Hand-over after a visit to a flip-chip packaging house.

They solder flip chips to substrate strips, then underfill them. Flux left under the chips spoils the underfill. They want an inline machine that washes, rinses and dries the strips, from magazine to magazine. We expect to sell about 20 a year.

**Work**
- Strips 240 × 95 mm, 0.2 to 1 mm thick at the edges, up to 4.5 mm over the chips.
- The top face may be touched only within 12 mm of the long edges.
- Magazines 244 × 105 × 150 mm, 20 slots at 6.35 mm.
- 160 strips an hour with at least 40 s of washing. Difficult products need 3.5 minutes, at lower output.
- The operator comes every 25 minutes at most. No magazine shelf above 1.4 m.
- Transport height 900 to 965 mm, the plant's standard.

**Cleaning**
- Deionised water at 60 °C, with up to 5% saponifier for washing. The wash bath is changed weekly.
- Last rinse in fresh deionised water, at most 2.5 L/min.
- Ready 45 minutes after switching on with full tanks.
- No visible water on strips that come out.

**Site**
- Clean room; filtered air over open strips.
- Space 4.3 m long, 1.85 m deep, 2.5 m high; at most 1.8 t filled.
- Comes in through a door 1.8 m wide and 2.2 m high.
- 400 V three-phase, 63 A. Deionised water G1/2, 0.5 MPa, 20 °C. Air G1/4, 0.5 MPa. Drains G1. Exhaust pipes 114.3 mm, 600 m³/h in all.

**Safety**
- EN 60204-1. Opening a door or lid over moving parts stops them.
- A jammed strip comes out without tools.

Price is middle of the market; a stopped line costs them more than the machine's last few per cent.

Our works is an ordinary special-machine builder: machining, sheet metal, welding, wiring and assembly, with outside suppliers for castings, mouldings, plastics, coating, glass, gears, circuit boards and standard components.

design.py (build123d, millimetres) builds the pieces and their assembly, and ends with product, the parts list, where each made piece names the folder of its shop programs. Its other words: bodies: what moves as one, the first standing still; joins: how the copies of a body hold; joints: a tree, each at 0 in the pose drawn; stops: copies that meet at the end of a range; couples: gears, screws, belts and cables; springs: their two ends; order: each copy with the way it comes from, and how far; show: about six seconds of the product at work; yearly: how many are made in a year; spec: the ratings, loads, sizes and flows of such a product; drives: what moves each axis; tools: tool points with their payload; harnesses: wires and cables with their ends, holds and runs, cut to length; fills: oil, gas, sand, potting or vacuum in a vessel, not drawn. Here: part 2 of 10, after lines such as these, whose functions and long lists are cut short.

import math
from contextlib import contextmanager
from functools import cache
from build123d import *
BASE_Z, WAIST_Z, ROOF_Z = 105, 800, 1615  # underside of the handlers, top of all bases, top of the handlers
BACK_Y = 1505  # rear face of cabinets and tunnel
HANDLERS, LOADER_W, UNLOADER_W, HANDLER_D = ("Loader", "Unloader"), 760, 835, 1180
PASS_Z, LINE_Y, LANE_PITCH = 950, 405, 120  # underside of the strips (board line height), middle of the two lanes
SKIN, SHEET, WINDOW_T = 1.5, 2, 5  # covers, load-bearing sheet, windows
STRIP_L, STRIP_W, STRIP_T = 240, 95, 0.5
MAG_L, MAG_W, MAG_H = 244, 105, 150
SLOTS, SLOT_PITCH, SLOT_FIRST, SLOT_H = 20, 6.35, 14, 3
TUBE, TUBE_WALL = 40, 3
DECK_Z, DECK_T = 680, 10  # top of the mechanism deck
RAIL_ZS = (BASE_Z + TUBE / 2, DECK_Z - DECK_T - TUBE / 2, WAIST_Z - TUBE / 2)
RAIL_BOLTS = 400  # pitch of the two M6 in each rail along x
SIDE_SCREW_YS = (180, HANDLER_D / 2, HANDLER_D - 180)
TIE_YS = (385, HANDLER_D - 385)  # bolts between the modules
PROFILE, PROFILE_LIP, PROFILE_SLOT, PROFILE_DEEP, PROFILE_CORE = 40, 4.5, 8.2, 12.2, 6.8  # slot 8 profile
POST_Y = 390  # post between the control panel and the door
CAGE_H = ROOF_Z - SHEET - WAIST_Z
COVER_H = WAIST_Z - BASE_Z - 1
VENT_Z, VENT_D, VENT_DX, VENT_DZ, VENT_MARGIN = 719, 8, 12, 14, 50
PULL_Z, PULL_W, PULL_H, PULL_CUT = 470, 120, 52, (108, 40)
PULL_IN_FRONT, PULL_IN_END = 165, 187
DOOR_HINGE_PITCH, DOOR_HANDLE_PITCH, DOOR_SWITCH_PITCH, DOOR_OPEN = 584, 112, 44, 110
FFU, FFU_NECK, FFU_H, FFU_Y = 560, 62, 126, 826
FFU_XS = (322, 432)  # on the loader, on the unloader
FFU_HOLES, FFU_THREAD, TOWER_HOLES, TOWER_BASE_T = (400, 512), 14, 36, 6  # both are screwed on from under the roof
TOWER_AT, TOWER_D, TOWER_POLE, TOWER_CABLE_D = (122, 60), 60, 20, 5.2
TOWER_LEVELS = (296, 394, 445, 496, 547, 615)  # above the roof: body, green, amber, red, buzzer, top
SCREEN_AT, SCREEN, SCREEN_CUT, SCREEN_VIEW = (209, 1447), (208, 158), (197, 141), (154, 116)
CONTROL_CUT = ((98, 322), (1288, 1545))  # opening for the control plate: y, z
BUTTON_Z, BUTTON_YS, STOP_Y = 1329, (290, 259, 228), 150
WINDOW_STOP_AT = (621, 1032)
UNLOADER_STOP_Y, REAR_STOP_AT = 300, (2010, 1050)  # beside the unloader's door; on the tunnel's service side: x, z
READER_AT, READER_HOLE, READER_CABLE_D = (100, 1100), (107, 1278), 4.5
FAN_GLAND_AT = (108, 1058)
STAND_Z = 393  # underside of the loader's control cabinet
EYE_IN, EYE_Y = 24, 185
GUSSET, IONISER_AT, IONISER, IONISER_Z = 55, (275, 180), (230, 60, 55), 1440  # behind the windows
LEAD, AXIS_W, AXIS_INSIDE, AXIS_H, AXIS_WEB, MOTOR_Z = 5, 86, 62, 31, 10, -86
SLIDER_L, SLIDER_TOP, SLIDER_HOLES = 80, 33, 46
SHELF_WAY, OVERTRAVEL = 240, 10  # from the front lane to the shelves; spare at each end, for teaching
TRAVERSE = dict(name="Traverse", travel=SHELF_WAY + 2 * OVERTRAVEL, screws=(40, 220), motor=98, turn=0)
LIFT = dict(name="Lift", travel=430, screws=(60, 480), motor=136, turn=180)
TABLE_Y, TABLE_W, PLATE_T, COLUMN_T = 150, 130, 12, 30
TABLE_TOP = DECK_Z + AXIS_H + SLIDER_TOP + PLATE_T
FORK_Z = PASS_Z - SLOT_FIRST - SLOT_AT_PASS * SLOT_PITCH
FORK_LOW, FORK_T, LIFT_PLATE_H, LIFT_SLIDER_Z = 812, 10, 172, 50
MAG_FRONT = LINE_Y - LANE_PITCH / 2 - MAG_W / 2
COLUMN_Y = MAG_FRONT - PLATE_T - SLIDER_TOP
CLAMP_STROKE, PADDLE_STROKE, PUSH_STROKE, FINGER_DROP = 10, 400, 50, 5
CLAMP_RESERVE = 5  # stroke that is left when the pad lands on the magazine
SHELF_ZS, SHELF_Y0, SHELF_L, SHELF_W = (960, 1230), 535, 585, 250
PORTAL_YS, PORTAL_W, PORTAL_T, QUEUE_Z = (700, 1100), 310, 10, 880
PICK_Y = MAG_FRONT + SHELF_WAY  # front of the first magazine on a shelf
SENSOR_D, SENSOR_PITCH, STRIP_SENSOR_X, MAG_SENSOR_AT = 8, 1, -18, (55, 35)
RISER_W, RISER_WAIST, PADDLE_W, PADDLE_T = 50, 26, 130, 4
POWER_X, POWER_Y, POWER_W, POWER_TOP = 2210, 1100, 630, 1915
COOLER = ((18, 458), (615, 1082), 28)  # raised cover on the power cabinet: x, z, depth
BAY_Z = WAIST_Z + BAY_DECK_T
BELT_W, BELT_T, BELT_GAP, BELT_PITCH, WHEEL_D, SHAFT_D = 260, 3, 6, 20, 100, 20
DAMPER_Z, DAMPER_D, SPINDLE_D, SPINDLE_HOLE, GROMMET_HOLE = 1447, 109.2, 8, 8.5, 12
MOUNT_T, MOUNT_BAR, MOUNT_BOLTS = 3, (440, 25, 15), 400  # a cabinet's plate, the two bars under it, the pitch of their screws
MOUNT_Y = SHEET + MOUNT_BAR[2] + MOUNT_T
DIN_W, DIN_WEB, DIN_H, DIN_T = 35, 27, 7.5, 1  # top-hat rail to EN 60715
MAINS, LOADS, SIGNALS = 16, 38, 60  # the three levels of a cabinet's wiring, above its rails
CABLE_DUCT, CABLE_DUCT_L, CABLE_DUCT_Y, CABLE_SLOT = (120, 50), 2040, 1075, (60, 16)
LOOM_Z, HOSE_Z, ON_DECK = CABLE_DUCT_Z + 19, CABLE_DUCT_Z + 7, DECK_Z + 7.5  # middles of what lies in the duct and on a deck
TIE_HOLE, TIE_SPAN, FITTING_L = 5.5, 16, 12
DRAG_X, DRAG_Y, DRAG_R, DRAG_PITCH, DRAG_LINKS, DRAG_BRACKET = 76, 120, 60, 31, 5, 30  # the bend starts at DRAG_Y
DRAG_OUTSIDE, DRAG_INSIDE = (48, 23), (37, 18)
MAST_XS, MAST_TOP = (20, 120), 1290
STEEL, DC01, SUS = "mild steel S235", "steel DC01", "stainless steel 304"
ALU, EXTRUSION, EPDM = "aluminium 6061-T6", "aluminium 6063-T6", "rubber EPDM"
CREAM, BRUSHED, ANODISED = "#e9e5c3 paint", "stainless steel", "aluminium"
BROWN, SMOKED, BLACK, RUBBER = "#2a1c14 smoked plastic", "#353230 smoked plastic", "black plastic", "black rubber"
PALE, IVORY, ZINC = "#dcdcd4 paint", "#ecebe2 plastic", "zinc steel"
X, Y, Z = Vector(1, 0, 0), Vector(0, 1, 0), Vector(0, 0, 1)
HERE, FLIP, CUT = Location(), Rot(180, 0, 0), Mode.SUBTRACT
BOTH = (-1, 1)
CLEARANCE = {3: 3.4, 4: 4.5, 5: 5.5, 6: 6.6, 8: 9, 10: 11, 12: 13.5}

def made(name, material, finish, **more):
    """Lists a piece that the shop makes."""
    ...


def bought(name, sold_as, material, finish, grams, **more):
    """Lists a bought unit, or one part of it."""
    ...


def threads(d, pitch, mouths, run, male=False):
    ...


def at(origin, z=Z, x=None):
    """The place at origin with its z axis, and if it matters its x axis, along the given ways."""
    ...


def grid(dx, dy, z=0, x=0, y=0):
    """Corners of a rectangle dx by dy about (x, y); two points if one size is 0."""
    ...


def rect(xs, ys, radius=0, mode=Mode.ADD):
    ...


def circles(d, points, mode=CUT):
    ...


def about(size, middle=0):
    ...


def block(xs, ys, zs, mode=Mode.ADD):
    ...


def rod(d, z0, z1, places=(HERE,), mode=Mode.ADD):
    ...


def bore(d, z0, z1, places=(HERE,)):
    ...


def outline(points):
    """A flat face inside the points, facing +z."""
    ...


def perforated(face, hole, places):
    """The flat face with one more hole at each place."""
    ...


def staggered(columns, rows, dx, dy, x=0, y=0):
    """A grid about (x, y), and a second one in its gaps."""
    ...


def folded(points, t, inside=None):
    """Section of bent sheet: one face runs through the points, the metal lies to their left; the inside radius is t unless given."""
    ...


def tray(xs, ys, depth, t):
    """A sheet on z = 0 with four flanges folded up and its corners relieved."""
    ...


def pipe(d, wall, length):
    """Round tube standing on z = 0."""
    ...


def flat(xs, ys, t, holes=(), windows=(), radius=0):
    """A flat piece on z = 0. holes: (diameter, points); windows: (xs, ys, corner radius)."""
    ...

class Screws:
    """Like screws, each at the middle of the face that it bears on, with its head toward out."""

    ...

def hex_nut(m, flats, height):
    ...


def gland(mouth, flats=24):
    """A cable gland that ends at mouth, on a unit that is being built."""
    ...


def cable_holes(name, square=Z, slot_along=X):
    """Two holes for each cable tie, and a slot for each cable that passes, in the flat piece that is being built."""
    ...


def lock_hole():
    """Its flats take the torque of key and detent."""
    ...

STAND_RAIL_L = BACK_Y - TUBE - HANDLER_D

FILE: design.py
@bought("Door buffer", "slot buffer 18 on a foot 75 x 10, for M5, black", "pa6", BLACK, 9)
def make_door_buffer():
    with BuildPart() as buffer:
        rod(19, 0, 16)
        fillet(buffer.edges().group_by(Axis.Z)[-1], 3)
        add(flat((0, 75), about(10), 3, radius=2))
        bore(5.5, 0, 8)
        bore(9.5, 8, 16)
    return buffer.part


GUARD_SWITCH = "coded magnetic guard switch with 30 N holding magnet, 2 NC, 24 V"


@bought("Door switch", GUARD_SWITCH, "PBT-GF30", "red plastic", 90)
def make_door_switch():
    with BuildPart() as switch:  # the door shuts against it
        add(flat(about(70), (-12, 55), 6, [(5.5, grid(DOOR_SWITCH_PITCH, 0))], radius=3))
        block(about(70), (12, 55), (6, 18))
    return switch.part


@bought("Door magnet", "coded actuator for a guard switch, slides into slot 8", "PBT-GF30", "red plastic", 15)
def make_door_magnet():
    with BuildPart() as magnet:
        block(about(50), about(PROFILE_SLOT), (0, PROFILE_LIP))
        block(about(50), about(13.5), (-4, 0))
    return magnet.part


# ================================================================ handler covers; each lies in its own xy, y up
def corner_screws(width, height, between=(), sides=False):
    """Screws on the frame's middle lines: at the corners, at further places along top and bottom, and half way up the sides."""
    xs = (TUBE / 2, width - TUBE / 2)
    return [(x, y) for x in (*xs, *between) for y in (TUBE / 2, height - TUBE / 2)] + [(x, height / 2) for x in xs if sides]


def lower_screws(width, between=()):
    return corner_screws(width, WAIST_Z - BASE_Z, between)


def upper_screws(width):
    return corner_screws(width, CAGE_H, [width / 2], sides=True)


def roof_screws(width):
    return [(x, y) for x in (PROFILE / 2, width - PROFILE / 2) for y in (200, HANDLER_D - 200)]


def pull_points(width, inset):
    return [(x, PULL_Z - BASE_Z) for x in (inset, width - inset)]


def vented_cover(width, pull_inset, screws):
    """A lower cover with its band of staggered holes and cut-outs for two pulls."""
    pairs = int((width / 2 - VENT_MARGIN) // VENT_DX)
    vents = staggered(pairs + 1, 5, 2 * VENT_DX, VENT_DZ, width / 2, VENT_Z - BASE_Z)
    with BuildPart() as cover:
        with BuildSketch(mode=Mode.PRIVATE) as blank:
            rect((0, width), (0, COVER_H))
            circles(5.5, screws)
            with Locations(*pull_points(width, pull_inset)):
                RectangleRounded(*PULL_CUT, 2, mode=CUT)
        extrude(perforated(blank.face(), Wire.make_circle(VENT_D / 2), vents), amount=SKIN, dir=Z)
    return cover.part


PANEL_W = POST_Y + PROFILE / 2
END_SCREWS = lower_screws(HANDLER_D, SIDE_SCREW_YS[1:2])
INNER_SCREWS = lower_screws(HANDLER_D, SIDE_SCREW_YS[:1])
EARTH_AT = (760, 560)  # earth screw in the upper wall toward the tunnel
STAND_D, STAND_H = BACK_Y - HANDLER_D, STAND_Z - BASE_Z
READER_SCREWS = grid(0, 50, x=READER_AT[0], y=READER_AT[1] - WAIST_Z)
HANGER_X, HANGER_HOLES = -65, 40  # of the ioniser
IONISER_SCREWS = Screws("Button", 5, 8, grid(HANGER_HOLES, 0, ROOF_Z, IONISER_AT[0] + HANGER_X, IONISER_AT[1]))


@made("Loader front cover", DC01, CREAM)
def make_loader_front_cover():
    return vented_cover(LOADER_W, PULL_IN_FRONT, lower_screws(LOADER_W))


@made("Unloader front cover", DC01, CREAM)
def make_unloader_front_cover():
    return vented_cover(UNLOADER_W, PULL_IN_FRONT, lower_screws(UNLOADER_W))


@made("End cover", DC01, CREAM)
def make_end_cover():
    return vented_cover(HANDLER_D, PULL_IN_END, END_SCREWS)


@made("Inner lower cover", DC01, CREAM)
def make_inner_lower_cover():
    cable_way = (about(CABLE_DUCT[0], CABLE_DUCT_Y), about(64, LOOM_Z - BASE_Z), 10)  # toward the tunnel
    return flat((0, HANDLER_D), (0, COVER_H), SKIN, [(5.5, INNER_SCREWS), (26, [(y, RAIL_ZS[2] - BASE_Z) for y in TIE_YS])], [cable_way])


@made("Inner upper cover", DC01, CREAM)
def make_inner_upper_cover():
    passage = (about(BELT_W, LINE_Y), about(30, PASS_Z - WAIST_Z), 5)
    draw_screws = [(seat.position.Y, seat.position.Z - WAIST_Z) for seat in DRAW_SCREWS.seats]  # the belts are tightened from inside the loader
    return flat((0, HANDLER_D), (0, CAGE_H), SKIN, [(5.5, [*upper_screws(HANDLER_D), EARTH_AT]), (16, draw_screws)], [passage])


@made("Unloader rear cover", DC01, CREAM)
def make_unloader_rear_cover():
    return flat((0, UNLOADER_W), (0, CAGE_H), SKIN, [(5.5, corner_screws(UNLOADER_W, CAGE_H))])


@made("Stand side cover", DC01, CREAM)
def make_stand_side_cover():
    return flat((2, STAND_D), (0, STAND_H - 2), SKIN, [(5.5, corner_screws(STAND_D, STAND_H))])


@made("Stand rear cover", DC01, CREAM)
def make_stand_rear_cover():
    return flat((0, LOADER_W), (0, STAND_H - 2), SKIN, [(5.5, corner_screws(LOADER_W, STAND_H))])


@made("Loader window", "acrylic", BROWN)
def make_loader_window():
    return flat((0, LOADER_W), (0, ROOF_Z - WAIST_Z), WINDOW_T, [(6, upper_screws(LOADER_W)), (22.3, [(WINDOW_STOP_AT[0], WINDOW_STOP_AT[1] - WAIST_Z)])])


@made("Unloader window", "acrylic", BROWN)
def make_unloader_window():
    return flat((0, UNLOADER_W), (0, ROOF_Z - WAIST_Z), WINDOW_T, [(6, upper_screws(UNLOADER_W)[:6])])


@made("Operator panel", DC01, CREAM)
def make_operator_panel():
    opening = (CONTROL_CUT[0], [z - WAIST_Z for z in CONTROL_CUT[1]], 2)
    holes = [(5.5, upper_screws(PANEL_W) + READER_SCREWS), (10, [(READER_HOLE[0], READER_HOLE[1] - WAIST_Z)])]
    return flat((0, PANEL_W - 1), (0, CAGE_H), SKIN, holes, [opening])


@made("Blank panel", DC01, CREAM)
def make_blank_panel():
    return flat((0, PANEL_W - 1), (0, CAGE_H), SKIN, [(5.5, corner_screws(PANEL_W, CAGE_H)), (22.3, [(UNLOADER_STOP_Y, BUTTON_Z - WAIST_Z)])])


@made("Control plate", DC01, CREAM)
def make_control_plate():
    """Spot-welded behind the operator panel's opening; its origin is the middle of the screen."""
    (y, z), lap = SCREEN_AT, 12
    xs, ys = [(a - middle - lap, b - middle + lap) for (a, b), middle in zip(CONTROL_CUT, SCREEN_AT)]
    holes = [(16.2, [(b - y, BUTTON_Z - z) for b in BUTTON_YS]), (22.3, [(STOP_Y - y, BUTTON_Z - z)]), (18, [(READER_HOLE[0] - y, READER_HOLE[1] - z)])]
    return flat(xs, ys, SKIN, holes, [(about(SCREEN_CUT[0]), about(SCREEN_CUT[1]))])


def fan_screws(x):
    return grid(*FFU_HOLES, x=x, y=FFU_Y)


def roof(width, fan_x, hole):
    return flat((0, width), (0, HANDLER_D), SHEET, [(CLEARANCE[5], roof_screws(width) + fan_screws(fan_x)), hole], [(about(FFU - 70, fan_x), about(FFU - 70, FFU_Y), 10)])


@made("Loader roof", DC01, CREAM)
def make_loader_roof():
    with BuildPart() as part:
        add(roof(LOADER_W, FFU_XS[0], (14, [TOWER_AT])))
        bore(CLEARANCE[4], 0, SHEET, grid(TOWER_HOLES, 0, 0, *TOWER_AT))
        IONISER_SCREWS.clear(Pos(0, 0, ROOF_Z - SHEET))
    return part.part


@made("Unloader roof", DC01, CREAM)
def make_unloader_roof():
    return roof(UNLOADER_W, FFU_XS[1], (20, [FAN_GLAND_AT]))


# ================================================================ controls; each seats on its panel at z = 0
TOUCH_PANEL = "touch panel 7.5 inch, cut-out 197 x 141, 24 V 8 W, with its clamp set"


@bought("Screen housing", TOUCH_PANEL, "pc-abs v0", "#6d737e plastic", 750)
def make_screen_housing():
    with BuildPart() as housing:
        add(flat(about(SCREEN[0]), about(SCREEN[1]), 8, radius=4))
        chamfer(housing.edges().group_by(Axis.Z)[-1], 1.5)
        block(about(SCREEN_CUT[0]), about(SCREEN_CUT[1]), (-39, 0))
        block(about(SCREEN_VIEW[0]), about(SCREEN_VIEW[1]), (6, 8), CUT)
    return housing.part


@bought("Screen glass", TOUCH_PANEL, "glass", "#c3c8d0 plastic", 55)
def make_screen_glass():
    return flat(about(SCREEN_VIEW[0] - 2), about(SCREEN_VIEW[1] - 2), 1.2)


def push_button():
    with BuildPart() as button:
        add(flat(about(25), about(20), 7, radius=1.5))
        add(flat(about(21), about(17), 12, radius=1.5))
        rod(16.2, -38, 0)
    return button.part


@bought("Start button", "lit push button 16 mm, rectangular, green, 1 NO, 24 V, with clamp nut", "PC", "#2fa860 plastic", 14)
def make_start_button():
    return push_button()


@bought("Reset button", "lit push button 16 mm, rectangular, white, 1 NO, 24 V, with clamp nut", "PC", "white plastic", 14)
def make_reset_button():
    return push_button()


@bought("Halt button", "lit push button 16 mm, rectangular, red, 1 NC, 24 V, with clamp nut", "PC", "#c0303c plastic", 14)
def make_halt_button():
    return push_button()


EMERGENCY_STOP = "emergency stop switch for hole 22, mushroom button 40, turn to release, 2 NC"
STOP_THREAD = threads(22, 1.5, [(0, 0, -0.5)], (0, 0, -17), male=True)


@bought("Stop body", EMERGENCY_STOP, "pa6", BLACK, 42, threads=STOP_THREAD)
def make_stop_body():
    with BuildPart() as body:
        rod(29.5, 0, 11)
        rod(22, -17.5, 0)
        block(about(15), about(15), (-47, -17.5))  # contacts
        bore(18.1, 6, 11)
    return body.part


@bought("Stop head", EMERGENCY_STOP, "pa6", "#b5281e plastic", 14)
def make_stop_head():
    with BuildPart() as head:
        rod(40, 18, 37)
        fillet(head.edges().group_by(Axis.Z)[-1], 7)
        rod(18, 6, 18)
    return head.part


@bought("Stop nut", "fixing ring M22 x 1.5", "pa6", "grey plastic", 4, threads=threads(22, 1.5, [(0, 0, 0)], (0, 0, 6)))
def make_stop_nut():
    return pipe(29, 3.5, 6)


@bought("Stop guard", "guard ring for a 22 mm emergency stop, 76 across, yellow", "pa6", "#f0b018 plastic", 30)
def make_stop_guard():
    with BuildPart() as guard:
        with BuildSketch(Plane.XZ):
            add(outline([(11.15, 0), (36, 0), (39, 8), (39, 42), (36, 42), (35, 8), (31, 2), (11.15, 2)]))
        revolve(axis=Axis.Z)
        with BuildSketch(Plane.YZ):  # open to both sides for the hand
            rect(about(54), (14, 80), 22)
        extrude(amount=40, both=True, mode=CUT)
    return guard.part


@bought("Stop disc", "yellow disc 80 for a 22 mm emergency stop", "PVC", "#e8c832 plastic", 6)
def make_stop_disc():
    return pipe(80, 28.85, 1)


@bought("Service stop", EMERGENCY_STOP, "pa6", "#e8c832 plastic", 50, threads=STOP_THREAD)
def make_service_stop():
    """The same switch with a yellow collar."""
    with BuildPart() as body:
        add(make_stop_body())
        rod(60, 0, 2)
    return body.part


@bought("Stop box", "rear housing 90 x 90 x 70 for a 22 mm emergency stop, with cable gland", "PC", "#d8a820 plastic", 110)
def make_stop_box():
    with BuildPart() as box:
        add(flat(about(90), about(90), 70, [(22.3, [(0, 0)])], radius=6))
        with BuildSketch(Plane.XY.offset(2.5)):
            RectangleRounded(85, 85, 4)
        extrude(amount=70, mode=CUT)
        gland = [at((0, 45, 35), Y)]
        rod(20, 0, 22, gland)
        bore(7, -3, 22, gland)
    return box.part


READER_TAIL = at((0, -144, 46), -Y)  # where the cable leaves


@bought("Reader cradle", "wall cradle for a hand-held code reader", "ABS", "#b4b8b4 plastic", 80)
def make_reader_cradle():
    with BuildPart() as cradle:
        add(flat(about(100), about(88), 5, [(5.5, grid(0, 50))], radius=10))
        with BuildSketch(Plane.YZ):  # two arms on which the reader's head lies
            add(outline([(-22, 5), (22, 5), (4, 60), (-10, 60)]))
        extrude(amount=42, both=True)
        block(about(48), about(88), (5, 80), CUT)
        with BuildSketch(Plane.YZ):
            add(outline([(-22, 5), (34, 5), (10, 60), (-10, 60)]))
        cheeks = extrude(amount=42, both=True, mode=Mode.PRIVATE)
        for side in BOTH:
            add(cheeks.split(Plane.YZ.offset(side * 36), Keep.TOP if side > 0 else Keep.BOTTOM))
    return cradle.part


@bought("Code reader", "hand-held 2D code reader, RS-232, 5 V 1.5 W", "ABS", "#e4e0cc plastic", 150)
def make_code_reader():
    fall = Vector(0, -18, 55).normalized()  # along the cradle's arms
    with BuildPart() as reader:
        for along, width, height in ((4, 62, 34), (24, 68, 40), (56, 66, 38), (78, 52, 28), (88, 36, 14)):  # head
            with BuildSketch(Plane(Vector(0, 22, 5) + fall * along, x_dir=X, z_dir=fall)):
                rect(about(width), (0, height), 5)
        loft(ruled=True)
        for y, z, width, depth in ((14, 62, 40, 40), (-30, 58, 34, 34), (-80, 50, 38, 40), (-112, 46, 40, 42), (-128, 46, 26, 28)):  # grip
            with BuildSketch(Plane((0, y, z), x_dir=X, z_dir=-Y)):
                RectangleRounded(width, depth, 12)
        loft()
        rod(14, -16, 0, [READER_TAIL])
        with Locations(at((0, -104, 34), -Y)):  # its rubber foot
            add(flat(about(36), about(44), 10, radius=8))
    return reader.part


@bought("Reader grommet", "slit rubber grommet for hole 10, bore 4.5, sheet 1.5", EPDM, "#d8d4b8 plastic", 1)
def make_reader_grommet():
    with BuildPart() as grommet:
        rod(14, 0, 2)
        rod(10, -SKIN, 0)
        rod(11.5, -SKIN - 2, -SKIN)
        bore(READER_CABLE_D, -5, 3)
    return grommet.part


@bought("Ioniser", "ioniser bar 230 with hanger, 24 V 5 W, four emitter pins", "ABS", IVORY, 620, threads=threads(5, 0.8, grid(HANGER_HOLES, 0, x=HANGER_X), (0, 0, -9)))
def make_ioniser():
    """Hangs from z = 0, and takes the charge off magazine and strips."""
    length, width, height = IONISER
    bottom = IONISER_Z - ROOF_Z + SHEET
    with BuildPart() as ioniser:
        block(about(length), about(width), (bottom, bottom + height))
        fillet(ioniser.edges().filter_by(Axis.X).group_by(Axis.Z)[-1], 8)
        block(about(64, HANGER_X), about(4), (bottom + height, 0))
        block(about(64, HANGER_X), about(24), (-10, 0))
        bore(5, -9, 0, grid(HANGER_HOLES, 0, x=HANGER_X))
        with GridLocations(50, 0, 4, 1):  # emitters
            bore(16, bottom, bottom + 10)
            rod(2, bottom + 3, bottom + 10)
    return ioniser.part


TOWER = "light tower 60 mm, 3 segments and buzzer, tube 300, LED 24 V"


def tower_lens():
    with BuildPart() as lens:
        rod(TOWER_D, 1, TOWER_LEVELS[2] - TOWER_LEVELS[1])
        rod(TOWER_D - 3, 0, 1)
        bore(6.1, 0, TOWER_D)
    return lens.part


@bought("Tower pole", TOWER, "aluminium", IVORY, 330, threads=threads(4, 0.7, grid(TOWER_HOLES, 0), Z * TOWER_BASE_T))
def make_tower_pole():
    with BuildPart() as pole:
        rod(48, 0, TOWER_BASE_T)
        rod(TOWER_POLE, TOWER_BASE_T, TOWER_LEVELS[0])
        rod(TOWER_D, *TOWER_LEVELS[:2])
        rod(6, TOWER_LEVELS[1], TOWER_LEVELS[5] - 4)  # the tie rod that holds the tiers
        rod(12, TOWER_LEVELS[5] - 4, TOWER_LEVELS[5])
        rod(13.8, -5, 0)  # bushes the roof's hole and grips the cable
        bore(TOWER_CABLE_D, -5, TOWER_BASE_T)
        bore(11, TOWER_BASE_T, TOWER_LEVELS[0])
        bore(4, 0, TOWER_BASE_T, grid(TOWER_HOLES, 0))
    return pole.part


@bought("Tower green lens", TOWER, "PC", "#4cb47c plastic", 55)
def make_tower_green_lens():
    return tower_lens()


@bought("Tower amber lens", TOWER, "PC", "#dc8c14 plastic", 55)
def make_tower_amber_lens():
    return tower_lens()


@bought("Tower red lens", TOWER, "PC", "#a8101c plastic", 55)
def make_tower_red_lens():
    return tower_lens()


@bought("Tower buzzer", TOWER, "ABS", IVORY, 70)
def make_tower_buzzer():
    height = TOWER_LEVELS[5] - TOWER_LEVELS[4]
    with BuildPart() as buzzer:
        rod(TOWER_D, 0, height)
        fillet(buzzer.edges().group_by(Axis.Z)[-1], 3)
        bore(6.1, 0, height)
        bore(12.1, height - 4, height)
    return buzzer.part


# ================================================================ fan filter units; origin in the middle of the seat
FAN_UNIT = "fan filter unit 560 x 560, H14, 400 m3/h, with motor 230 V 60 W"
FFU_TOP = FFU_NECK + FFU_H
FAN_PLUG_AT, FAN_SWITCH_AT = at((-274, 182, FFU_TOP + 19), -X, -Y), at((-FFU / 2, -214, FFU_NECK + FFU_H / 2), -X, -Y)
FAN_BOX_GLAND = at((225, -146, FFU_TOP + 19), Y)


def fan_housing():
    with BuildPart() as housing:
        block(about(FFU), about(FFU), (FFU_NECK, FFU_TOP))
        block(about(FFU - 3), about(FFU - 3), (FFU_NECK + 1.5, FFU_TOP - 1.5), CUT)
        block(about(FFU - 60), about(FFU - 60), (FFU_NECK, FFU_NECK + 2), CUT)
        with BuildSketch(Plane.XY.offset(FFU_TOP)):  # inlet grille
            Circle(120)
            Circle(45, mode=CUT)
            with GridLocations(12, 0, 21, 1):
                Rectangle(4, 250, mode=CUT)
        extrude(amount=-2, mode=CUT)
        rod(80, FFU_TOP - 70, FFU_TOP - 1)  # motor
    return housing.part


@bought("Fan filter", FAN_UNIT, "aluminium and glass fibre", ANODISED, 3200, threads=threads(5, 0.8, grid(*FFU_HOLES), Z * FFU_THREAD))
def make_fan_filter():
    with BuildPart() as frame:
        block(about(FFU), about(FFU), (0, 2))
        block(about(FFU - 40), about(FFU - 28), (2, FFU_NECK - 6))
        for side in BOTH:  # the frame's front and rear close its two side channels, and are screwed to their ends
            face = side * (FFU / 2 - 14)
            block(about(FFU - 12), (face, face - side * 4), (2, FFU_NECK - 6))
            rod(9, 0, 3, [at((x, face, z), Y * side) for x in about(FFU - 44) for z in (12, FFU_NECK - 18)])
        block(about(FFU), about(FFU), (FFU_NECK - 6, FFU_NECK - 4))
        block(about(FFU - 70), about(FFU - 70), (0, 6), CUT)
        bore(5, 0, FFU_THREAD, grid(*FFU_HOLES))
    return frame.part


@bought("Fan gasket", FAN_UNIT, "foam", RUBBER, 40)
def make_fan_gasket():
    return flat(about(FFU), about(FFU), 4, windows=[(about(FFU - 60), about(FFU - 60))])


@bought("Loader fan housing", FAN_UNIT, "aluminium and steel", PALE, 7000)
def make_loader_fan_housing():
    rivets = [(x, FFU_TOP - 25) for x in (-270, -220, 0, 220, 270)] + [(x, FFU_NECK + 22) for x in (-270, -104, 104, 270)] + [(x, FFU_NECK + 33) for x in (-34, 34)]
    with BuildPart() as housing:
        add(fan_housing())
        block((175, 275), (-266, -161), (FFU_TOP, FFU_TOP + 37))  # terminal box
        gland(FAN_BOX_GLAND, 17)
        rod(7, 0, 2, [at((x, -FFU / 2, z), -Y) for x, z in rivets])
        rod(5, 0, 2, [at((225, -266, FFU_TOP + 5), -Y)])  # the box's screw
    return housing.part


@bought("Fan switch", FAN_UNIT, "pa6", BLACK, 30)
def make_fan_switch():
    with BuildPart() as switch:
        add(flat(about(28), about(60), 4, radius=2))
        block(about(20), (2, 14), (4, 14))
    return switch.part


@bought("Unloader fan housing", FAN_UNIT, "stainless steel", BRUSHED, 7500)
def make_unloader_fan_housing():
    with BuildPart() as housing:
        add(fan_housing())
        block((-274, -172), (140, 225), (FFU_TOP, FFU_TOP + 37))  # terminal box
    return housing.part


@bought("Fan plug", FAN_UNIT, "pa6", BLACK, 40)
def make_fan_plug():
    return flat(about(84), about(36), 22, radius=4)


@bought("Fan impeller", FAN_UNIT, "PA6-GF30", BLACK, 900)
def make_fan_impeller():
    with BuildPart() as impeller:
        rod(280, FFU_TOP - 76, FFU_TOP - 72)
        rod(90, FFU_TOP - 72, FFU_TOP - 30)
        with PolarLocations(108, 7), Locations(Rot(0, 0, 55)):
            block(about(70), about(3), (FFU_TOP - 72, FFU_TOP - 14))
        bore(80.1, FFU_TOP - 70, FFU_TOP)
    return impeller.part


@bought("Fan gland", "cable gland M20, black polyamide", "pa6", BLACK, 14, threads=threads(20, 1.5, [(0, 0, 0)], (0, 0, -9), male=True))
def make_fan_gland():
    with BuildPart() as gland:
        rod(27, 6, 34)
        fillet(gland.edges().group_by(Axis.Z)[-1], 5)
        add(hex_nut(8, 27, 6))
        rod(20, -9, 0)
        bore(8, -9, 34)
    return gland.part


@bought("Gland nut", "lock nut M20 x 1.5, polyamide", "pa6", BLACK, 2, threads=threads(20, 1.5, [(0, 0, 0)], (0, 0, 6)))
def make_gland_nut():
    return hex_nut(20, 26, 6)


# ================================================================ cabinets; origin at the lower left corner of the closed side, the door at +y
CONTROL_BOX = (LOADER_W, STAND_D - 1, ROOF_Z - STAND_Z)
POWER_BOX = (POWER_W, BACK_Y - POWER_Y, POWER_TOP - BAY_Z)
CONTROL_AT, POWER_AT = Pos(0, HANDLER_D + 1, STAND_Z), Pos(POWER_X, POWER_Y, BAY_Z)
CONTROL_BOLTS = Screws("Cap", 6, 12, grid(LOADER_W - TUBE, 0, STAND_Z + SHEET, LOADER_W / 2, HANDLER_D + STAND_RAIL_L / 2) + grid(RAIL_BOLTS, 0, STAND_Z + SHEET, LOADER_W / 2, BACK_Y - TUBE / 2))
POWER_BOLTS = Screws("Cap", 6, 12, grid(480, 180, SHEET, POWER_W / 2, 230), frame=POWER_AT)
CABINET_RIM, CABINET_SILL, CABINET_DOOR_D, CABINET_LOCK_X, CABINET_OPEN = 30, 20, 17, 52, 120
CABINET_DOOR_IN = (5, 20)  # from the lock's flank, the floor and the top; from the hinge's flank
CABINET_SEAL, CABINET_GAP = (10, 6), 4  # the door's edge sinks a third into a foam strip that runs round the rim
EYE_POINTS = [(EYE_IN, EYE_Y), (LOADER_W - EYE_IN, EYE_Y)]
# Two ties into the heads of the loader's legs. Should the loader be hoisted by the eyes, each takes 2 kN, and the floor's screws 0.7
TIE_BLOCK, BLOCK_T = ((-11, 11), (-25, 55)), 15
CABINET_TIES = Screws("Cap", 8, 25, grid(LOADER_W - TUBE, 0, RAIL_ZS[2], LOADER_W / 2, HANDLER_D + BLOCK_T), Y)
SHELL_EARTHS = {"Power": at((SHEET, 260, 1012), X), "Control": at((LOADER_W - SHEET, 200, 760), -X)}  # inside a flank
DOOR_EARTH_IN, DOOR_EARTH_DOWN = 90, 320  # on both doors, from hinge side and top
# A mounting plate as seen from the door: u runs to the right from the cabinet's middle, z is the machine's
# trunking and risers: the level and the upright wiring ducts; rows: each rail's height, with the tag, kind and u of its devices
POWER_PLATE = dict(
    place=at((POWER_X + POWER_W / 2, POWER_Y + MOUNT_Y, 0), Y, -X), us=about(566), zs=(843, 1875), bars=(861, 1857), middle=-15,
    trunking=(1815, 1531, 1251, 905), risers={"Signal riser": (-268, 1360), "Load riser": (253, 1360)},
    rows={1673: [("F0", "Leakage breaker", -212), ("F1", "Control breaker", -162), ("K1", "Contactor", -117), ("K2", "Contactor", -57), ("X1", "Power terminals", 100)],
          1391: [*[(f"F{2 + k}", "Branch breaker", -223 + 54 * k) for k in range(5)], ("F7", "Control breaker", 29),
                 *[(f"V{1 + k}", "Heater relay", 68 + 58 * k) for k in range(3)]],
          1078: [("T5", "Belt driver", -225), ("A3", "Process station", -142),
                 *[(f"T{1 + k}", "Inverter", -45 + 76 * k) for k in range(4)]]})
CONTROL_PLATE = dict(
    place=at((LOADER_W / 2, HANDLER_D + 1 + MOUNT_Y, 0), Y, -X), us=(-345, 295), zs=(765, 1590), bars=(860, 1490), middle=0,
    trunking=(1550, 1250), risers={"Link riser": (-165, 1025)},
    rows={1400: [("X2", "Control terminals", -250), ("G1", "Power supply", -170), ("F8", "Fuse module", -100), ("A2", "Safety controller", -5), ("A1", "Controller", 175)]})
SERVO_DRIVES = {"T6": (85, 1044), "T7": (245, 1044)}  # loader, unloader: u, z
LOAD_DROP_X, SIGNAL_DROP_X, TROUGH_X = POWER_X + 55, POWER_X + POWER_W / 2, PROFILE + 13
# The cut-outs through which cables leave the cabinets: size, place
CABLE_WAYS = {"Cable entry": ((330, 80), Pos(185, 73, SHEET)), "Deck edge guard": ((210, 50), at((620, SHEET, LOOM_Z - STAND_Z), Y)),
              "Roof edge guard": ((44, 36), at((TROUGH_X + 5, SHEET, CONTROL_PLATE["trunking"][0] - STAND_Z), Y))}
FAN_CABLE_AT = (650, MOUNT_Y + DIN_H + MAINS)
# In the power cabinet's far flank
ISOLATOR_AT, INLET_AT, FILTER_FAN_AT = (at((POWER_W, 230, z), X) for z in (730, 470, 200))
ISOLATOR_CUT, INLET_D, FILTER_FAN_CUT = (92, 84), 40, 177


def cabinet_shell(w, d, h):
    """Closed side and both flanks in one sheet, with rims for the door."""
    with BuildPart() as shell:
        with BuildSketch(Plane.XY.offset(SHEET)):
            add(folded([(CABINET_RIM, d), (0, d), (0, 0), (w, 0), (w, d), (w - CABINET_RIM, d)], SHEET))
        extrude(amount=h - 2 * SHEET)
    return shell.part


def cabinet_end(w, d, up):
    """Floor (up = 1) or top (-1), with a sill for the door's seal folded between the shell's rims."""
    relief, face = 3 * SHEET, 0 if up > 0 else SHEET
    with BuildPart() as end:
        add(flat((0, w), (0, d), SHEET, radius=2 * SHEET))
        block((CABINET_RIM - SHEET, w - CABINET_RIM + SHEET), (d - relief, d), (0, SHEET), CUT)
        with BuildSketch(Plane.YZ.offset(CABINET_RIM)):
            add(folded([(d - 2 * relief, face), (d, face), (d, face + up * CABINET_SILL)][::up], SHEET))
        extrude(amount=w - 2 * CABINET_RIM)
    return end.part


def cut_cable_ways(*guards):
    for size, seat in map(CABLE_WAYS.get, guards):
        with BuildSketch(Plane(seat)) as way:
            RectangleRounded(*size, 10)
        extrude(way.sketch, amount=-SHEET, mode=CUT)


def plate_screws(plate):
    return Screws("Cap", 6, 12, [(u, z) for u in about(MOUNT_BOLTS, sum(plate["us"]) / 2) for z in plate["bars"]])


def cabinet_door(w, h):
    """Lies on its face."""
    edge, hinge = CABINET_DOOR_IN
    with BuildPart() as door:
        add(tray((edge, w - hinge), (edge, h - edge), CABINET_DOOR_D, SKIN))
        with BuildSketch(), Locations((CABINET_LOCK_X, h / 2)):
            add(lock_hole(), rotation=90)
        extrude(amount=SKIN, mode=CUT)
    return door.part


def cabinet_seal(w, h):
    (edge, hinge), (width, t) = CABINET_DOOR_IN, CABINET_SEAL
    xs, zs = (edge - 2, w - hinge + 2), (edge - 2, h - edge + 2)
    return flat(xs, zs, -t, windows=[[(a + width, b - width) for a, b in (xs, zs)]])


SEAL_STRIP = "self-adhesive closed-cell EPDM foam strip 10 x 6, by the metre"


@bought("Control cabinet seal", SEAL_STRIP, "foam", RUBBER, 35)
def make_control_cabinet_seal():
    return cabinet_seal(*CONTROL_BOX[::2])


@bought("Power cabinet seal", SEAL_STRIP, "foam", RUBBER, 30)
def make_power_cabinet_seal():
    return cabinet_seal(*POWER_BOX[::2])


def mounting_plate(title, plate, *more):
    """Its face is z = 0."""
    with BuildPart() as part:
        add(flat(plate["us"], plate["zs"], -MOUNT_T, radius=3))
        plate_screws(plate).clear()
        for screws in (*[din_screws(f"{title} rail", Pos(plate["middle"], z)) for z in plate["rows"]], *more):
            screws.tap()
        cable_holes(f"{title} cabinet plate")
    return part.part


@made("Control cabinet shell", DC01, CREAM)
def make_control_cabinet_shell():
    with BuildPart() as shell:
        add(cabinet_shell(*CONTROL_BOX))
        cut_cable_ways("Deck edge guard", "Roof edge guard")
        with BuildSketch(Plane.XZ), Locations(*grid(LOADER_W - TUBE, 0, x=LOADER_W / 2, y=RAIL_ZS[2] - STAND_Z)):
            rect(*[(a - 0.2, b + 0.2) for a, b in TIE_BLOCK], 3)
        extrude(amount=-SHEET, mode=CUT)
    return shell.part


@made("Control cabinet floor", DC01, CREAM)
def make_control_cabinet_floor():
    with BuildPart() as floor:
        add(cabinet_end(*CONTROL_BOX[:2], 1))
        CONTROL_BOLTS.clear(CONTROL_AT)
    return floor.part


@made("Control cabinet top", DC01, CREAM)
def make_control_cabinet_top():
    with BuildPart() as top:
        add(cabinet_end(*CONTROL_BOX[:2], -1))
        bore(13, 0, SHEET, EYE_POINTS)
        bore(GROMMET_HOLE, 0, SHEET, [FAN_CABLE_AT])
    return top.part


@made("Control cabinet door", DC01, CREAM)
def make_control_cabinet_door():
    return cabinet_door(*CONTROL_BOX[::2])


@made("Control cabinet plate", "galvanised steel DX51D", ZINC)
def make_control_cabinet_plate():
    return mounting_plate("Control", CONTROL_PLATE, SERVO_DRIVE_SCREWS)


@made("Power cabinet shell", DC01, CREAM)
def make_power_cabinet_shell():
    with BuildPart() as shell:
        add(cabinet_shell(*POWER_BOX))
        with BuildSketch(Plane.XZ), Locations((sum(COOLER[0]) / 2, COOLER[1][1] - 60)), GridLocations(20, 0, 18, 1):  # warm air leaves under the raised cover
            SlotOverall(70, 8, rotation=90)
        extrude(amount=-SHEET, mode=CUT)
        for place, (width, height) in ((ISOLATOR_AT, ISOLATOR_CUT), (FILTER_FAN_AT, (FILTER_FAN_CUT,) * 2)):
            with Locations(place):
                block(about(width), about(height), (-SHEET, 0), CUT)
        bore(INLET_D + 0.5, -SHEET, 0, [INLET_AT])
    return shell.part


@made("Power cabinet floor", DC01, CREAM)
def make_power_cabinet_floor():
    with BuildPart() as floor:
        add(cabinet_end(*POWER_BOX[:2], 1))
        cut_cable_ways("Cable entry")
        POWER_BOLTS.clear(POWER_AT)
    return floor.part


@made("Power cabinet top", DC01, CREAM)
def make_power_cabinet_top():
    return cabinet_end(*POWER_BOX[:2], -1)


@made("Power cabinet door", DC01, CREAM)
def make_power_cabinet_door():
    return cabinet_door(*POWER_BOX[::2])


@made("Power cabinet plate", "galvanised steel DX51D", ZINC)
def make_power_cabinet_plate():
    return mounting_plate("Power", POWER_PLATE)


@made("Vent cover", DC01, CREAM)
def make_vent_cover():
    (x0, x1), (z0, z1), depth = COOLER
    with BuildPart() as cover:
        add(tray(about(x1 - x0), about(z1 - z0), depth, SKIN))
        with BuildSketch(Plane.XZ.offset((z0 - z1) / 2)), Locations((0, 17)), GridLocations(70, 0, 6, 1):  # outlets in the lower flange
            SlotOverall(60, 10)
        extrude(amount=SKIN, mode=CUT)
    return cover.part


@made("Eye block", STEEL, CREAM)
def make_eye_block():
    return flat(about(2 * (EYE_IN - SHEET)), about(50), -20, [(12, [(0, 0)])])  # leads an eye bolt's pull into the cabinet's flank


@made("Tie block", STEEL, CREAM)
def make_tie_block():
    """Welded through the cabinet's wall beside its flank, it bears on a leg of the loader."""
    return flat(*TIE_BLOCK, BLOCK_T, [(CLEARANCE[8], [(0, 0)])], radius=3)


@made("Earth boss", STEEL, CREAM)
def make_earth_boss():
    return flat(about(20), about(20), BLOCK_T, [(6, [(0, 0)])])


@made("Plate bar", STEEL, CREAM)
def make_plate_bar():
    length, width, height = MOUNT_BAR
    return flat(about(length), about(width), -height, [(6, grid(MOUNT_BOLTS, 0))])


# A continuous hinge along z. Its leaves are welded on before coating; the door is hung after wiring, by driving the pin in
WELD_HINGE = "weld-on continuous hinge 1000 long with loose pin, stop at 120 degrees"
KNUCKLES, KNUCKLE_L, KNUCKLE_D, KNUCKLE_PLAY, HINGE_PIN_D, LEAF_T = 25, 40, 10, 0.1, 5, 2.5
WELD_HINGE_L, WELD_HINGE_AT = KNUCKLES * KNUCKLE_L, (-12, 11)  # the pin's place from the cabinet's corner
DOOR_LEAF_XS = about(LEAF_T, LEAF_T / 2 - CABINET_DOOR_IN[1] - WELD_HINGE_AT[0])


def knuckle_planes(first):
    return [Plane.XY.offset((k + 0.5) * KNUCKLE_L - WELD_HINGE_L / 2) for k in range(first, KNUCKLES, 2)]


@bought("Cabinet hinge fixed half", f"frame leaf of {WELD_HINGE}", "mild steel", CREAM, 630)
def make_cabinet_hinge_fixed_half():
    rim = -WELD_HINGE_AT[1]
    with BuildPart() as half:
        block(about(12), (rim, rim + LEAF_T), about(WELD_HINGE_L))
        with BuildSketch(*knuckle_planes(0)):
            Circle(KNUCKLE_D / 2)
            rect(about(2 * LEAF_T), (rim, 0))
            with Locations(Rot(0, 0, -CABINET_OPEN)):  # a heel stops the open door
                rect((DOOR_LEAF_XS[1], 0), (0, 7))
        extrude(amount=KNUCKLE_L / 2, both=True)
        bore(HINGE_PIN_D, *about(WELD_HINGE_L))
    return half.part

@bought("Cabinet hinge moving half", f"door leaf of {WELD_HINGE}", "mild steel", CREAM, 490)
def make_cabinet_hinge_moving_half():
    with BuildPart() as half:
        block(DOOR_LEAF_XS, (-6, 7), about(WELD_HINGE_L))
        with BuildSketch(*knuckle_planes(1)):
            Circle(KNUCKLE_D / 2)
            rect((DOOR_LEAF_XS[0], 0), about(2 * LEAF_T))
        extrude(amount=KNUCKLE_L / 2 - KNUCKLE_PLAY, both=True)
        bore(HINGE_PIN_D + KNUCKLE_PLAY, *about(WELD_HINGE_L))
    return half.part


@bought("Cabinet hinge pin", f"pin 5, knurled under its head, of {WELD_HINGE}", SUS, BRUSHED, 157)
def make_cabinet_hinge_pin():
    with BuildPart() as pin:
        rod(HINGE_PIN_D, *about(WELD_HINGE_L))
        chamfer(pin.edges().sort_by(Axis.Z)[0], 1)
        rod(KNUCKLE_D - 1, WELD_HINGE_L / 2, WELD_HINGE_L / 2 + 3)
    return pin.part


# ================================================================ screw actuators
# An actuator's origin is the screw's shoulder: the thread runs toward +z, the motor lies at -z, the slider at +y.
WEB_Y = AXIS_WEB - AXIS_H
TABLE_AT = at((0, TABLE_Y, DECK_Z + AXIS_H), -Y)
TRAVERSE_AT = TABLE_AT * Pos(0, 0, -SLIDER_L / 2 - SHELF_WAY - OVERTRAVEL)
LIFT_AT = at((0, COLUMN_Y, FORK_LOW + LIFT_SLIDER_Z + LIFT["travel"] + SLIDER_L / 2), -Z, -X)
LIFT_PLATE_AT = at((0, COLUMN_Y, FORK_Z + LIFT_SLIDER_Z), -Z, -X)
SLIDER_SCREWS = Screws("Cap", 6, 16, [(x, SLIDER_TOP + 5, z) for x, z, _ in grid(SLIDER_HOLES, SLIDER_HOLES)], Y)
COLUMN_AT = Pos(0, COLUMN_Y - AXIS_H - COLUMN_T / 2, TABLE_TOP)
COLUMN_SCREWS = Screws("Cap", 8, 25, grid(56, 0, -3.5), -Z, COLUMN_AT)
MAST_Y, MAST_Z = COLUMN_Y - AXIS_H - COLUMN_T, DECK_Z + 2 * DRAG_R + DRAG_OUTSIDE[1] + 1
MAST_AT = Pos(0, MAST_Y, MAST_Z)
MAST_SCREWS = Screws("Button", 4, 8, [(MAST_XS[0] + 14, -SHEET, z) for z in (60, 400)], -Y, MAST_AT)
LOOP_TIE_Z, LIFT_CORNER = FORK_Z + LIFT_PLATE_H - 11, 4
FORK_AT = Pos(0, MAG_FRONT, FORK_Z - FORK_T)
FORK_SCREWS = Screws("Cap", 6, 25, grid(100, 0, y=-PLATE_T / 2), -Z, FORK_AT)
CLAMP_ARM_AT = Pos(0, MAG_FRONT, FORK_Z + LIFT_PLATE_H)
MAG_SENSOR = at((MAG_SENSOR_AT[0], MAG_FRONT - PLATE_T, FORK_Z + MAG_SENSOR_AT[1]), -Y, Z)
CLAMP_ARM_SCREWS = Screws("Cap", 6, 25, grid(36, 0, FORK_T, y=-PLATE_T / 2), frame=CLAMP_ARM_AT)
CLAMP_SCREWS = Screws("Button", 5, 12, grid(22, 22, 5.5, y=MAG_W / 2)[::3], -Z, CLAMP_ARM_AT)
TRAVERSE_UNIT = "guided ball screw actuator 86 wide, screw 16 x 5, stroke 260, with AC servo motor 200 W"
LIFT_UNIT = "guided ball screw actuator 86 wide, screw 16 x 5, stroke 430, with AC servo motor 400 W and brake"
SLIDER_THREADS = threads(6, 1, [(x, SLIDER_TOP, z) for x, z, _ in grid(SLIDER_HOLES, SLIDER_HOLES)], (0, -13, 0))


def rail_screws(axis, place=HERE):
    return Screws("Cap", 6, 12, [(x, WEB_Y - 6.5, z) for x in about(SLIDER_HOLES) for z in axis["screws"]], Y, place)


def raceways(d, z0, z1, mode):
    rod(d, z0, z1, grid(AXIS_INSIDE, 0, y=-6), mode)


def actuator_rail(axis):
    """A channel with the raceways in its walls, the screw's two bearing housings and the motor's flange."""
    thread = axis["travel"] + SLIDER_L
    with BuildPart() as rail:
        block(about(AXIS_W), (-AXIS_H, 4), (MOTOR_Z, thread + 20))
        block(about(AXIS_INSIDE), (WEB_Y, 4), (MOTOR_Z, thread), CUT)
        raceways(8, 0, thread, CUT)
        for zs, top, seat in (((MOTOR_Z, MOTOR_Z + 10), 30, 50), ((-30, 0), 22, 12.04), ((thread, thread + 20), 22, 10.04)):
            block(about(AXIS_INSIDE), (WEB_Y, top), zs)
            bore(seat, *zs)
        rail_screws(axis).clear(sunk=7)
    return rail.part


def actuator_screw(axis):
    """Screw, coupling and the motor's shaft."""
    thread = axis["travel"] + SLIDER_L
    with BuildPart() as screw:
        for d, z0, z1 in ((14, MOTOR_Z - 60, -70), (32, -70, -36), (12, -36, 0), (16, 0, thread - 1), (10, thread - 1, thread + 14)):
            rod(d, z0, z1)
    return screw.part


def actuator_slider():
    with BuildPart() as slider:
        block(about(AXIS_INSIDE - 1), (WEB_Y + 1, SLIDER_TOP), about(SLIDER_L))
        raceways(7.9, *about(SLIDER_L), Mode.ADD)  # the rows of balls
        bore(16.1, *about(SLIDER_L))
        SLIDER_SCREWS.tap()
    return slider.part


def servo_sockets(length):
    """For the windings, and for the encoder."""
    return [at((39, 0, z), X) for z in (-0.45 * length, 25 - length)]


def servo_housing(length):
    with BuildPart() as housing:
        block(about(60), about(60), (17 - length, 0))
        chamfer(housing.edges().filter_by(Axis.Z), 3.6)
        rod(56, -length, 17 - length)  # encoder
        rod(50, 0, 3)
        with Locations(*servo_sockets(length)):
            block(about(18), about(16), (-11, 0))
        bore(14.1, -60, 3)
    return housing.part


@bought("Traverse rail", TRAVERSE_UNIT, "bearing steel", "ground steel", 4900)
def make_traverse_rail():
    return actuator_rail(TRAVERSE)


@bought("Traverse screw", TRAVERSE_UNIT, "bearing steel", "ground steel", 750)
def make_traverse_screw():
    return actuator_screw(TRAVERSE)


@bought("Traverse slider", TRAVERSE_UNIT, "bearing steel", "ground steel", 1400, threads=SLIDER_THREADS)
def make_traverse_slider():
    return actuator_slider()


@bought("Traverse motor", TRAVERSE_UNIT, "aluminium and steel", "black paint", 850)
def make_traverse_motor():
    return servo_housing(TRAVERSE["motor"])


@bought("Lift rail", LIFT_UNIT, "bearing steel", "ground steel", 6900)
def make_lift_rail():
    return actuator_rail(LIFT)


@bought("Lift screw", LIFT_UNIT, "bearing steel", "ground steel", 1050)
def make_lift_screw():
    return actuator_screw(LIFT)


@bought("Lift slider", LIFT_UNIT, "bearing steel", "ground steel", 1400, threads=SLIDER_THREADS)
def make_lift_slider():
    return actuator_slider()


@bought("Lift motor", LIFT_UNIT, "aluminium and steel", "black paint", 1450)
def make_lift_motor():
    return servo_housing(LIFT["motor"])


@made("Traverse table", ALU, ANODISED)
def make_traverse_table():
    with BuildPart() as table:
        with BuildSketch(Plane.XZ.offset(-SLIDER_TOP)):
            rect(about(AXIS_W + 10), (TABLE_Y - COLUMN_Y + AXIS_H - 5, SLIDER_L / 2), 4)
        extrude(amount=-PLATE_T)
        SLIDER_SCREWS.clear(sunk=7)
        COLUMN_SCREWS.clear(TABLE_AT, sunk=9)
    return table.part


@made("Lift column", ALU, ANODISED)
def make_lift_column():
    with BuildPart() as column:
        block(about(AXIS_W), about(COLUMN_T), (0, LIFT_AT.position.Z - TABLE_TOP - 36))
        COLUMN_SCREWS.tap(COLUMN_AT)
        MAST_SCREWS.tap(COLUMN_AT)
        rail_screws(LIFT, LIFT_AT).tap(COLUMN_AT)
    return column.part


@made("Lift table", ALU, ANODISED)
def make_lift_table():
    """The upright plate against which the magazine is located."""
    with BuildPart() as table:
        with BuildSketch(Plane.XZ.offset(-SLIDER_TOP)) as face:
            rect(about(TABLE_W), (LIFT_SLIDER_Z - LIFT_PLATE_H, LIFT_SLIDER_Z))
            chamfer(face.vertices().group_by(Axis.Y)[0], LIFT_CORNER)
        extrude(amount=-PLATE_T)
        SLIDER_SCREWS.clear(sunk=7)
        FORK_SCREWS.tap(LIFT_PLATE_AT)
        CLAMP_ARM_SCREWS.tap(LIFT_PLATE_AT)
        bore(SENSOR_D, -PLATE_T, 0, [LIFT_PLATE_AT.inverse() * MAG_SENSOR])
        bore(TIE_HOLE, -PLATE_T, 0, [LIFT_PLATE_AT.inverse() * at((TABLE_W / 2 - 8, MAG_FRONT, LOOP_TIE_Z), Y)])
    return table.part


def barrel_sensor(nose):
    """Its lock nut seats on z = 0, and it looks toward -z."""
    with BuildPart() as sensor:
        add(hex_nut(SENSOR_D, 13, 3))
        rod(SENSOR_D, -nose, 32 - nose)
    return sensor.part


@bought("Magazine sensor", "inductive proximity sensor M8 x 1, factor 1, range 2 mm, 24 V, PNP, with lock nut and lead", SUS, BRUSHED, 18,
        threads=threads(SENSOR_D, SENSOR_PITCH, [(0, 0, 0)], (0, 0, 0.5 - PLATE_T), male=True))
def make_magazine_sensor():
    return barrel_sensor(PLATE_T - 0.5)


@made("Fork", ALU, ANODISED)
def make_fork():
    with BuildPart() as fork:
        add(flat(about(TABLE_W), (-PLATE_T, MAG_W - 10), FORK_T, windows=[(about(70), (20, MAG_W + 10), 10)], radius=4))
        FORK_SCREWS.clear(FORK_AT)
    return fork.part


@made("Clamp arm", ALU, ANODISED)
def make_clamp_arm():
    with BuildPart() as arm:
        add(flat(about(56), (-PLATE_T, MAG_W / 2 + 22), FORK_T, [(13, [(0, MAG_W / 2)])], radius=4))
        CLAMP_ARM_SCREWS.clear(CLAMP_ARM_AT)
        CLAMP_SCREWS.clear(CLAMP_ARM_AT, sunk=6)
    return arm.part


def air_ports(mouths, depth):
    """Push-in fittings for hose 4 that end at the mouths, each with its passage so deep into the body."""
    rod(8, -FITTING_L, 0, mouths)
    bore(4, -8, 0, mouths)
    bore(1.5, -FITTING_L - depth, 0, mouths)


def reed_switches(lead):
    """The housing of a cylinder's two end switches, whose common lead leaves there."""
    with Locations(lead):
        block(about(6), about(6), (-4, 0))


FITTED = "with throttle fittings for hose 4 and two reed switches"
CLAMP_CYLINDER = f"short-stroke air cylinder, bore 20, stroke 15, rod tapped M6, {FITTED}"
CLAMP_PORTS, CLAMP_LEAD = [at((35.5 / 2 + FITTING_L, 0, z), X) for z in (17 - CLAMP_RESERVE, 23 + CLAMP_STROKE)], at((35.5 / 2 + 4, 0, 43), X)


@bought("Clamp cylinder", CLAMP_CYLINDER, "aluminium", ANODISED, 130, threads=threads(5, 0.8, grid(22, 22), (0, 0, 10)))
def make_clamp_cylinder():
    with BuildPart() as body:
        add(flat(about(35.5), about(35.5), 47, [(4.2, grid(22, 22))], radius=3.5))
        bore(5, 0, 10, grid(22, 22))
        bore(10.1, 0, 16)
        bore(20, 16 - CLAMP_RESERVE, 24 + CLAMP_STROKE)
        air_ports(CLAMP_PORTS, 8)
        reed_switches(CLAMP_LEAD)
    return body.part


@bought("Clamp rod", CLAMP_CYLINDER, "stainless steel", BRUSHED, 24, threads=threads(6, 1, [(0, 0, -16)], (0, 0, 12)))
def make_clamp_rod():
    with BuildPart() as part:
        rod(10, -6 - CLAMP_STROKE, 16)
        rod(19.9, 16, 24)
        bore(6, -16, -4)
    return part.part


CLAMP_PAD, CLAMP_PAD_HUB, CLAMP_PAD_SUNK = (40, 10), (12, 16), (11, 7)  # diameter and height of each


@made("Clamp pad", ALU, ANODISED)
def make_clamp_pad():
    with BuildPart() as pad:
        for d, height in (CLAMP_PAD, CLAMP_PAD_HUB):
            rod(d, 0, height)
        bore(CLEARANCE[6], 0, CLAMP_PAD_HUB[1])
        bore(CLAMP_PAD_SUNK[0], 0, CLAMP_PAD_SUNK[1])
    return pad.part


# ================================================================ magazines and their shelves
@bought("Magazine", "strip magazine 244 x 105 x 150, 20 slots at 6.35", "aluminium", ANODISED, 1800, prop=True)
def make_magazine():
    with BuildPart() as magazine:
        with BuildSketch(Plane.YZ):
            rect((0, MAG_W), (0, MAG_H), 2)
            rect(about(STRIP_W - 5, MAG_W / 2), (5, MAG_H - 5), 1, CUT)
            with Locations((MAG_W / 2, SLOT_FIRST + SLOT_H / 2 + (SLOTS - 1) * SLOT_PITCH / 2)), GridLocations(0, SLOT_PITCH, 1, SLOTS):
                Rectangle(STRIP_W + 1, SLOT_H, mode=CUT)
        extrude(amount=MAG_L / 2, both=True)
    return magazine.part


@bought("Substrate strip", "package substrate strip 240 x 95 with flip chips", "FR4", "#1f6b3a plastic", 26, prop=True)
def make_substrate_strip():
    with BuildPart() as strip:
        block(about(STRIP_L), about(STRIP_W), (0, STRIP_T))
        with GridLocations(44, 36, 5, 2):
            block(about(14), about(14), (STRIP_T, STRIP_T + 0.7))
    return strip.part


def shelf_screws(z):
    return Screws("Countersunk", 3, 10, [(x, y, z) for x in about(160) for y in PORTAL_YS][::3])


PORTAL_AT = [at((0, y + PORTAL_T / 2, DECK_Z), -Y) for y in PORTAL_YS]
PORTAL_SCREWS = Screws("Cap", 6, 25, [(x, y, DECK_Z - DECK_T) for x in about(PORTAL_W - 28) for y in PORTAL_YS], -Z)
QUEUE_SCREWS = Screws("Cap", 5, 25, [(0, y, QUEUE_Z - 18) for y in PORTAL_YS], -Z)
QUEUE_Y = PICK_Y + MAG_W + 30  # middle of the carrier, right forward
QUEUE_AT = Pos(0, QUEUE_Y, QUEUE_Z)
PADDLE_SCREWS = Screws("Button", 4, 12, grid(0, 24, 36 + PADDLE_T, y=4))
QUEUE_CYLINDER = f"rodless air cylinder 16 x 400, 100 N at 0.5 MPa, both ports at one end, {FITTED}"
QUEUE_PORTS, QUEUE_LEAD = [at((x, PADDLE_STROKE - 20, -FITTING_L), -Z) for x in about(12)], at((0, PADDLE_STROKE / 2, -4), -Z)


@made("Shelf portal", ALU, ANODISED)
def make_shelf_portal():
    lower, upper = (z - SHEET - DECK_Z for z in SHELF_ZS)
    seat = QUEUE_Z - DECK_Z
    with BuildPart() as portal:
        with BuildSketch():
            rect(about(PORTAL_W), (0, upper))
            rect(about(SHELF_W + 6), (-10, seat - 18), 5, CUT)
            rect(about(SHELF_W + 12), (lower, upper - 30), 5, CUT)
            rect(about(44), (seat, lower + 10), 5, CUT)
        extrude(amount=PORTAL_T)
        PORTAL_SCREWS.tap(PORTAL_AT[0])
        for z in SHELF_ZS:
            for place in PORTAL_AT:
                shelf_screws(z).tap(place)
        QUEUE_SCREWS.clear(PORTAL_AT[0])
    return portal.part
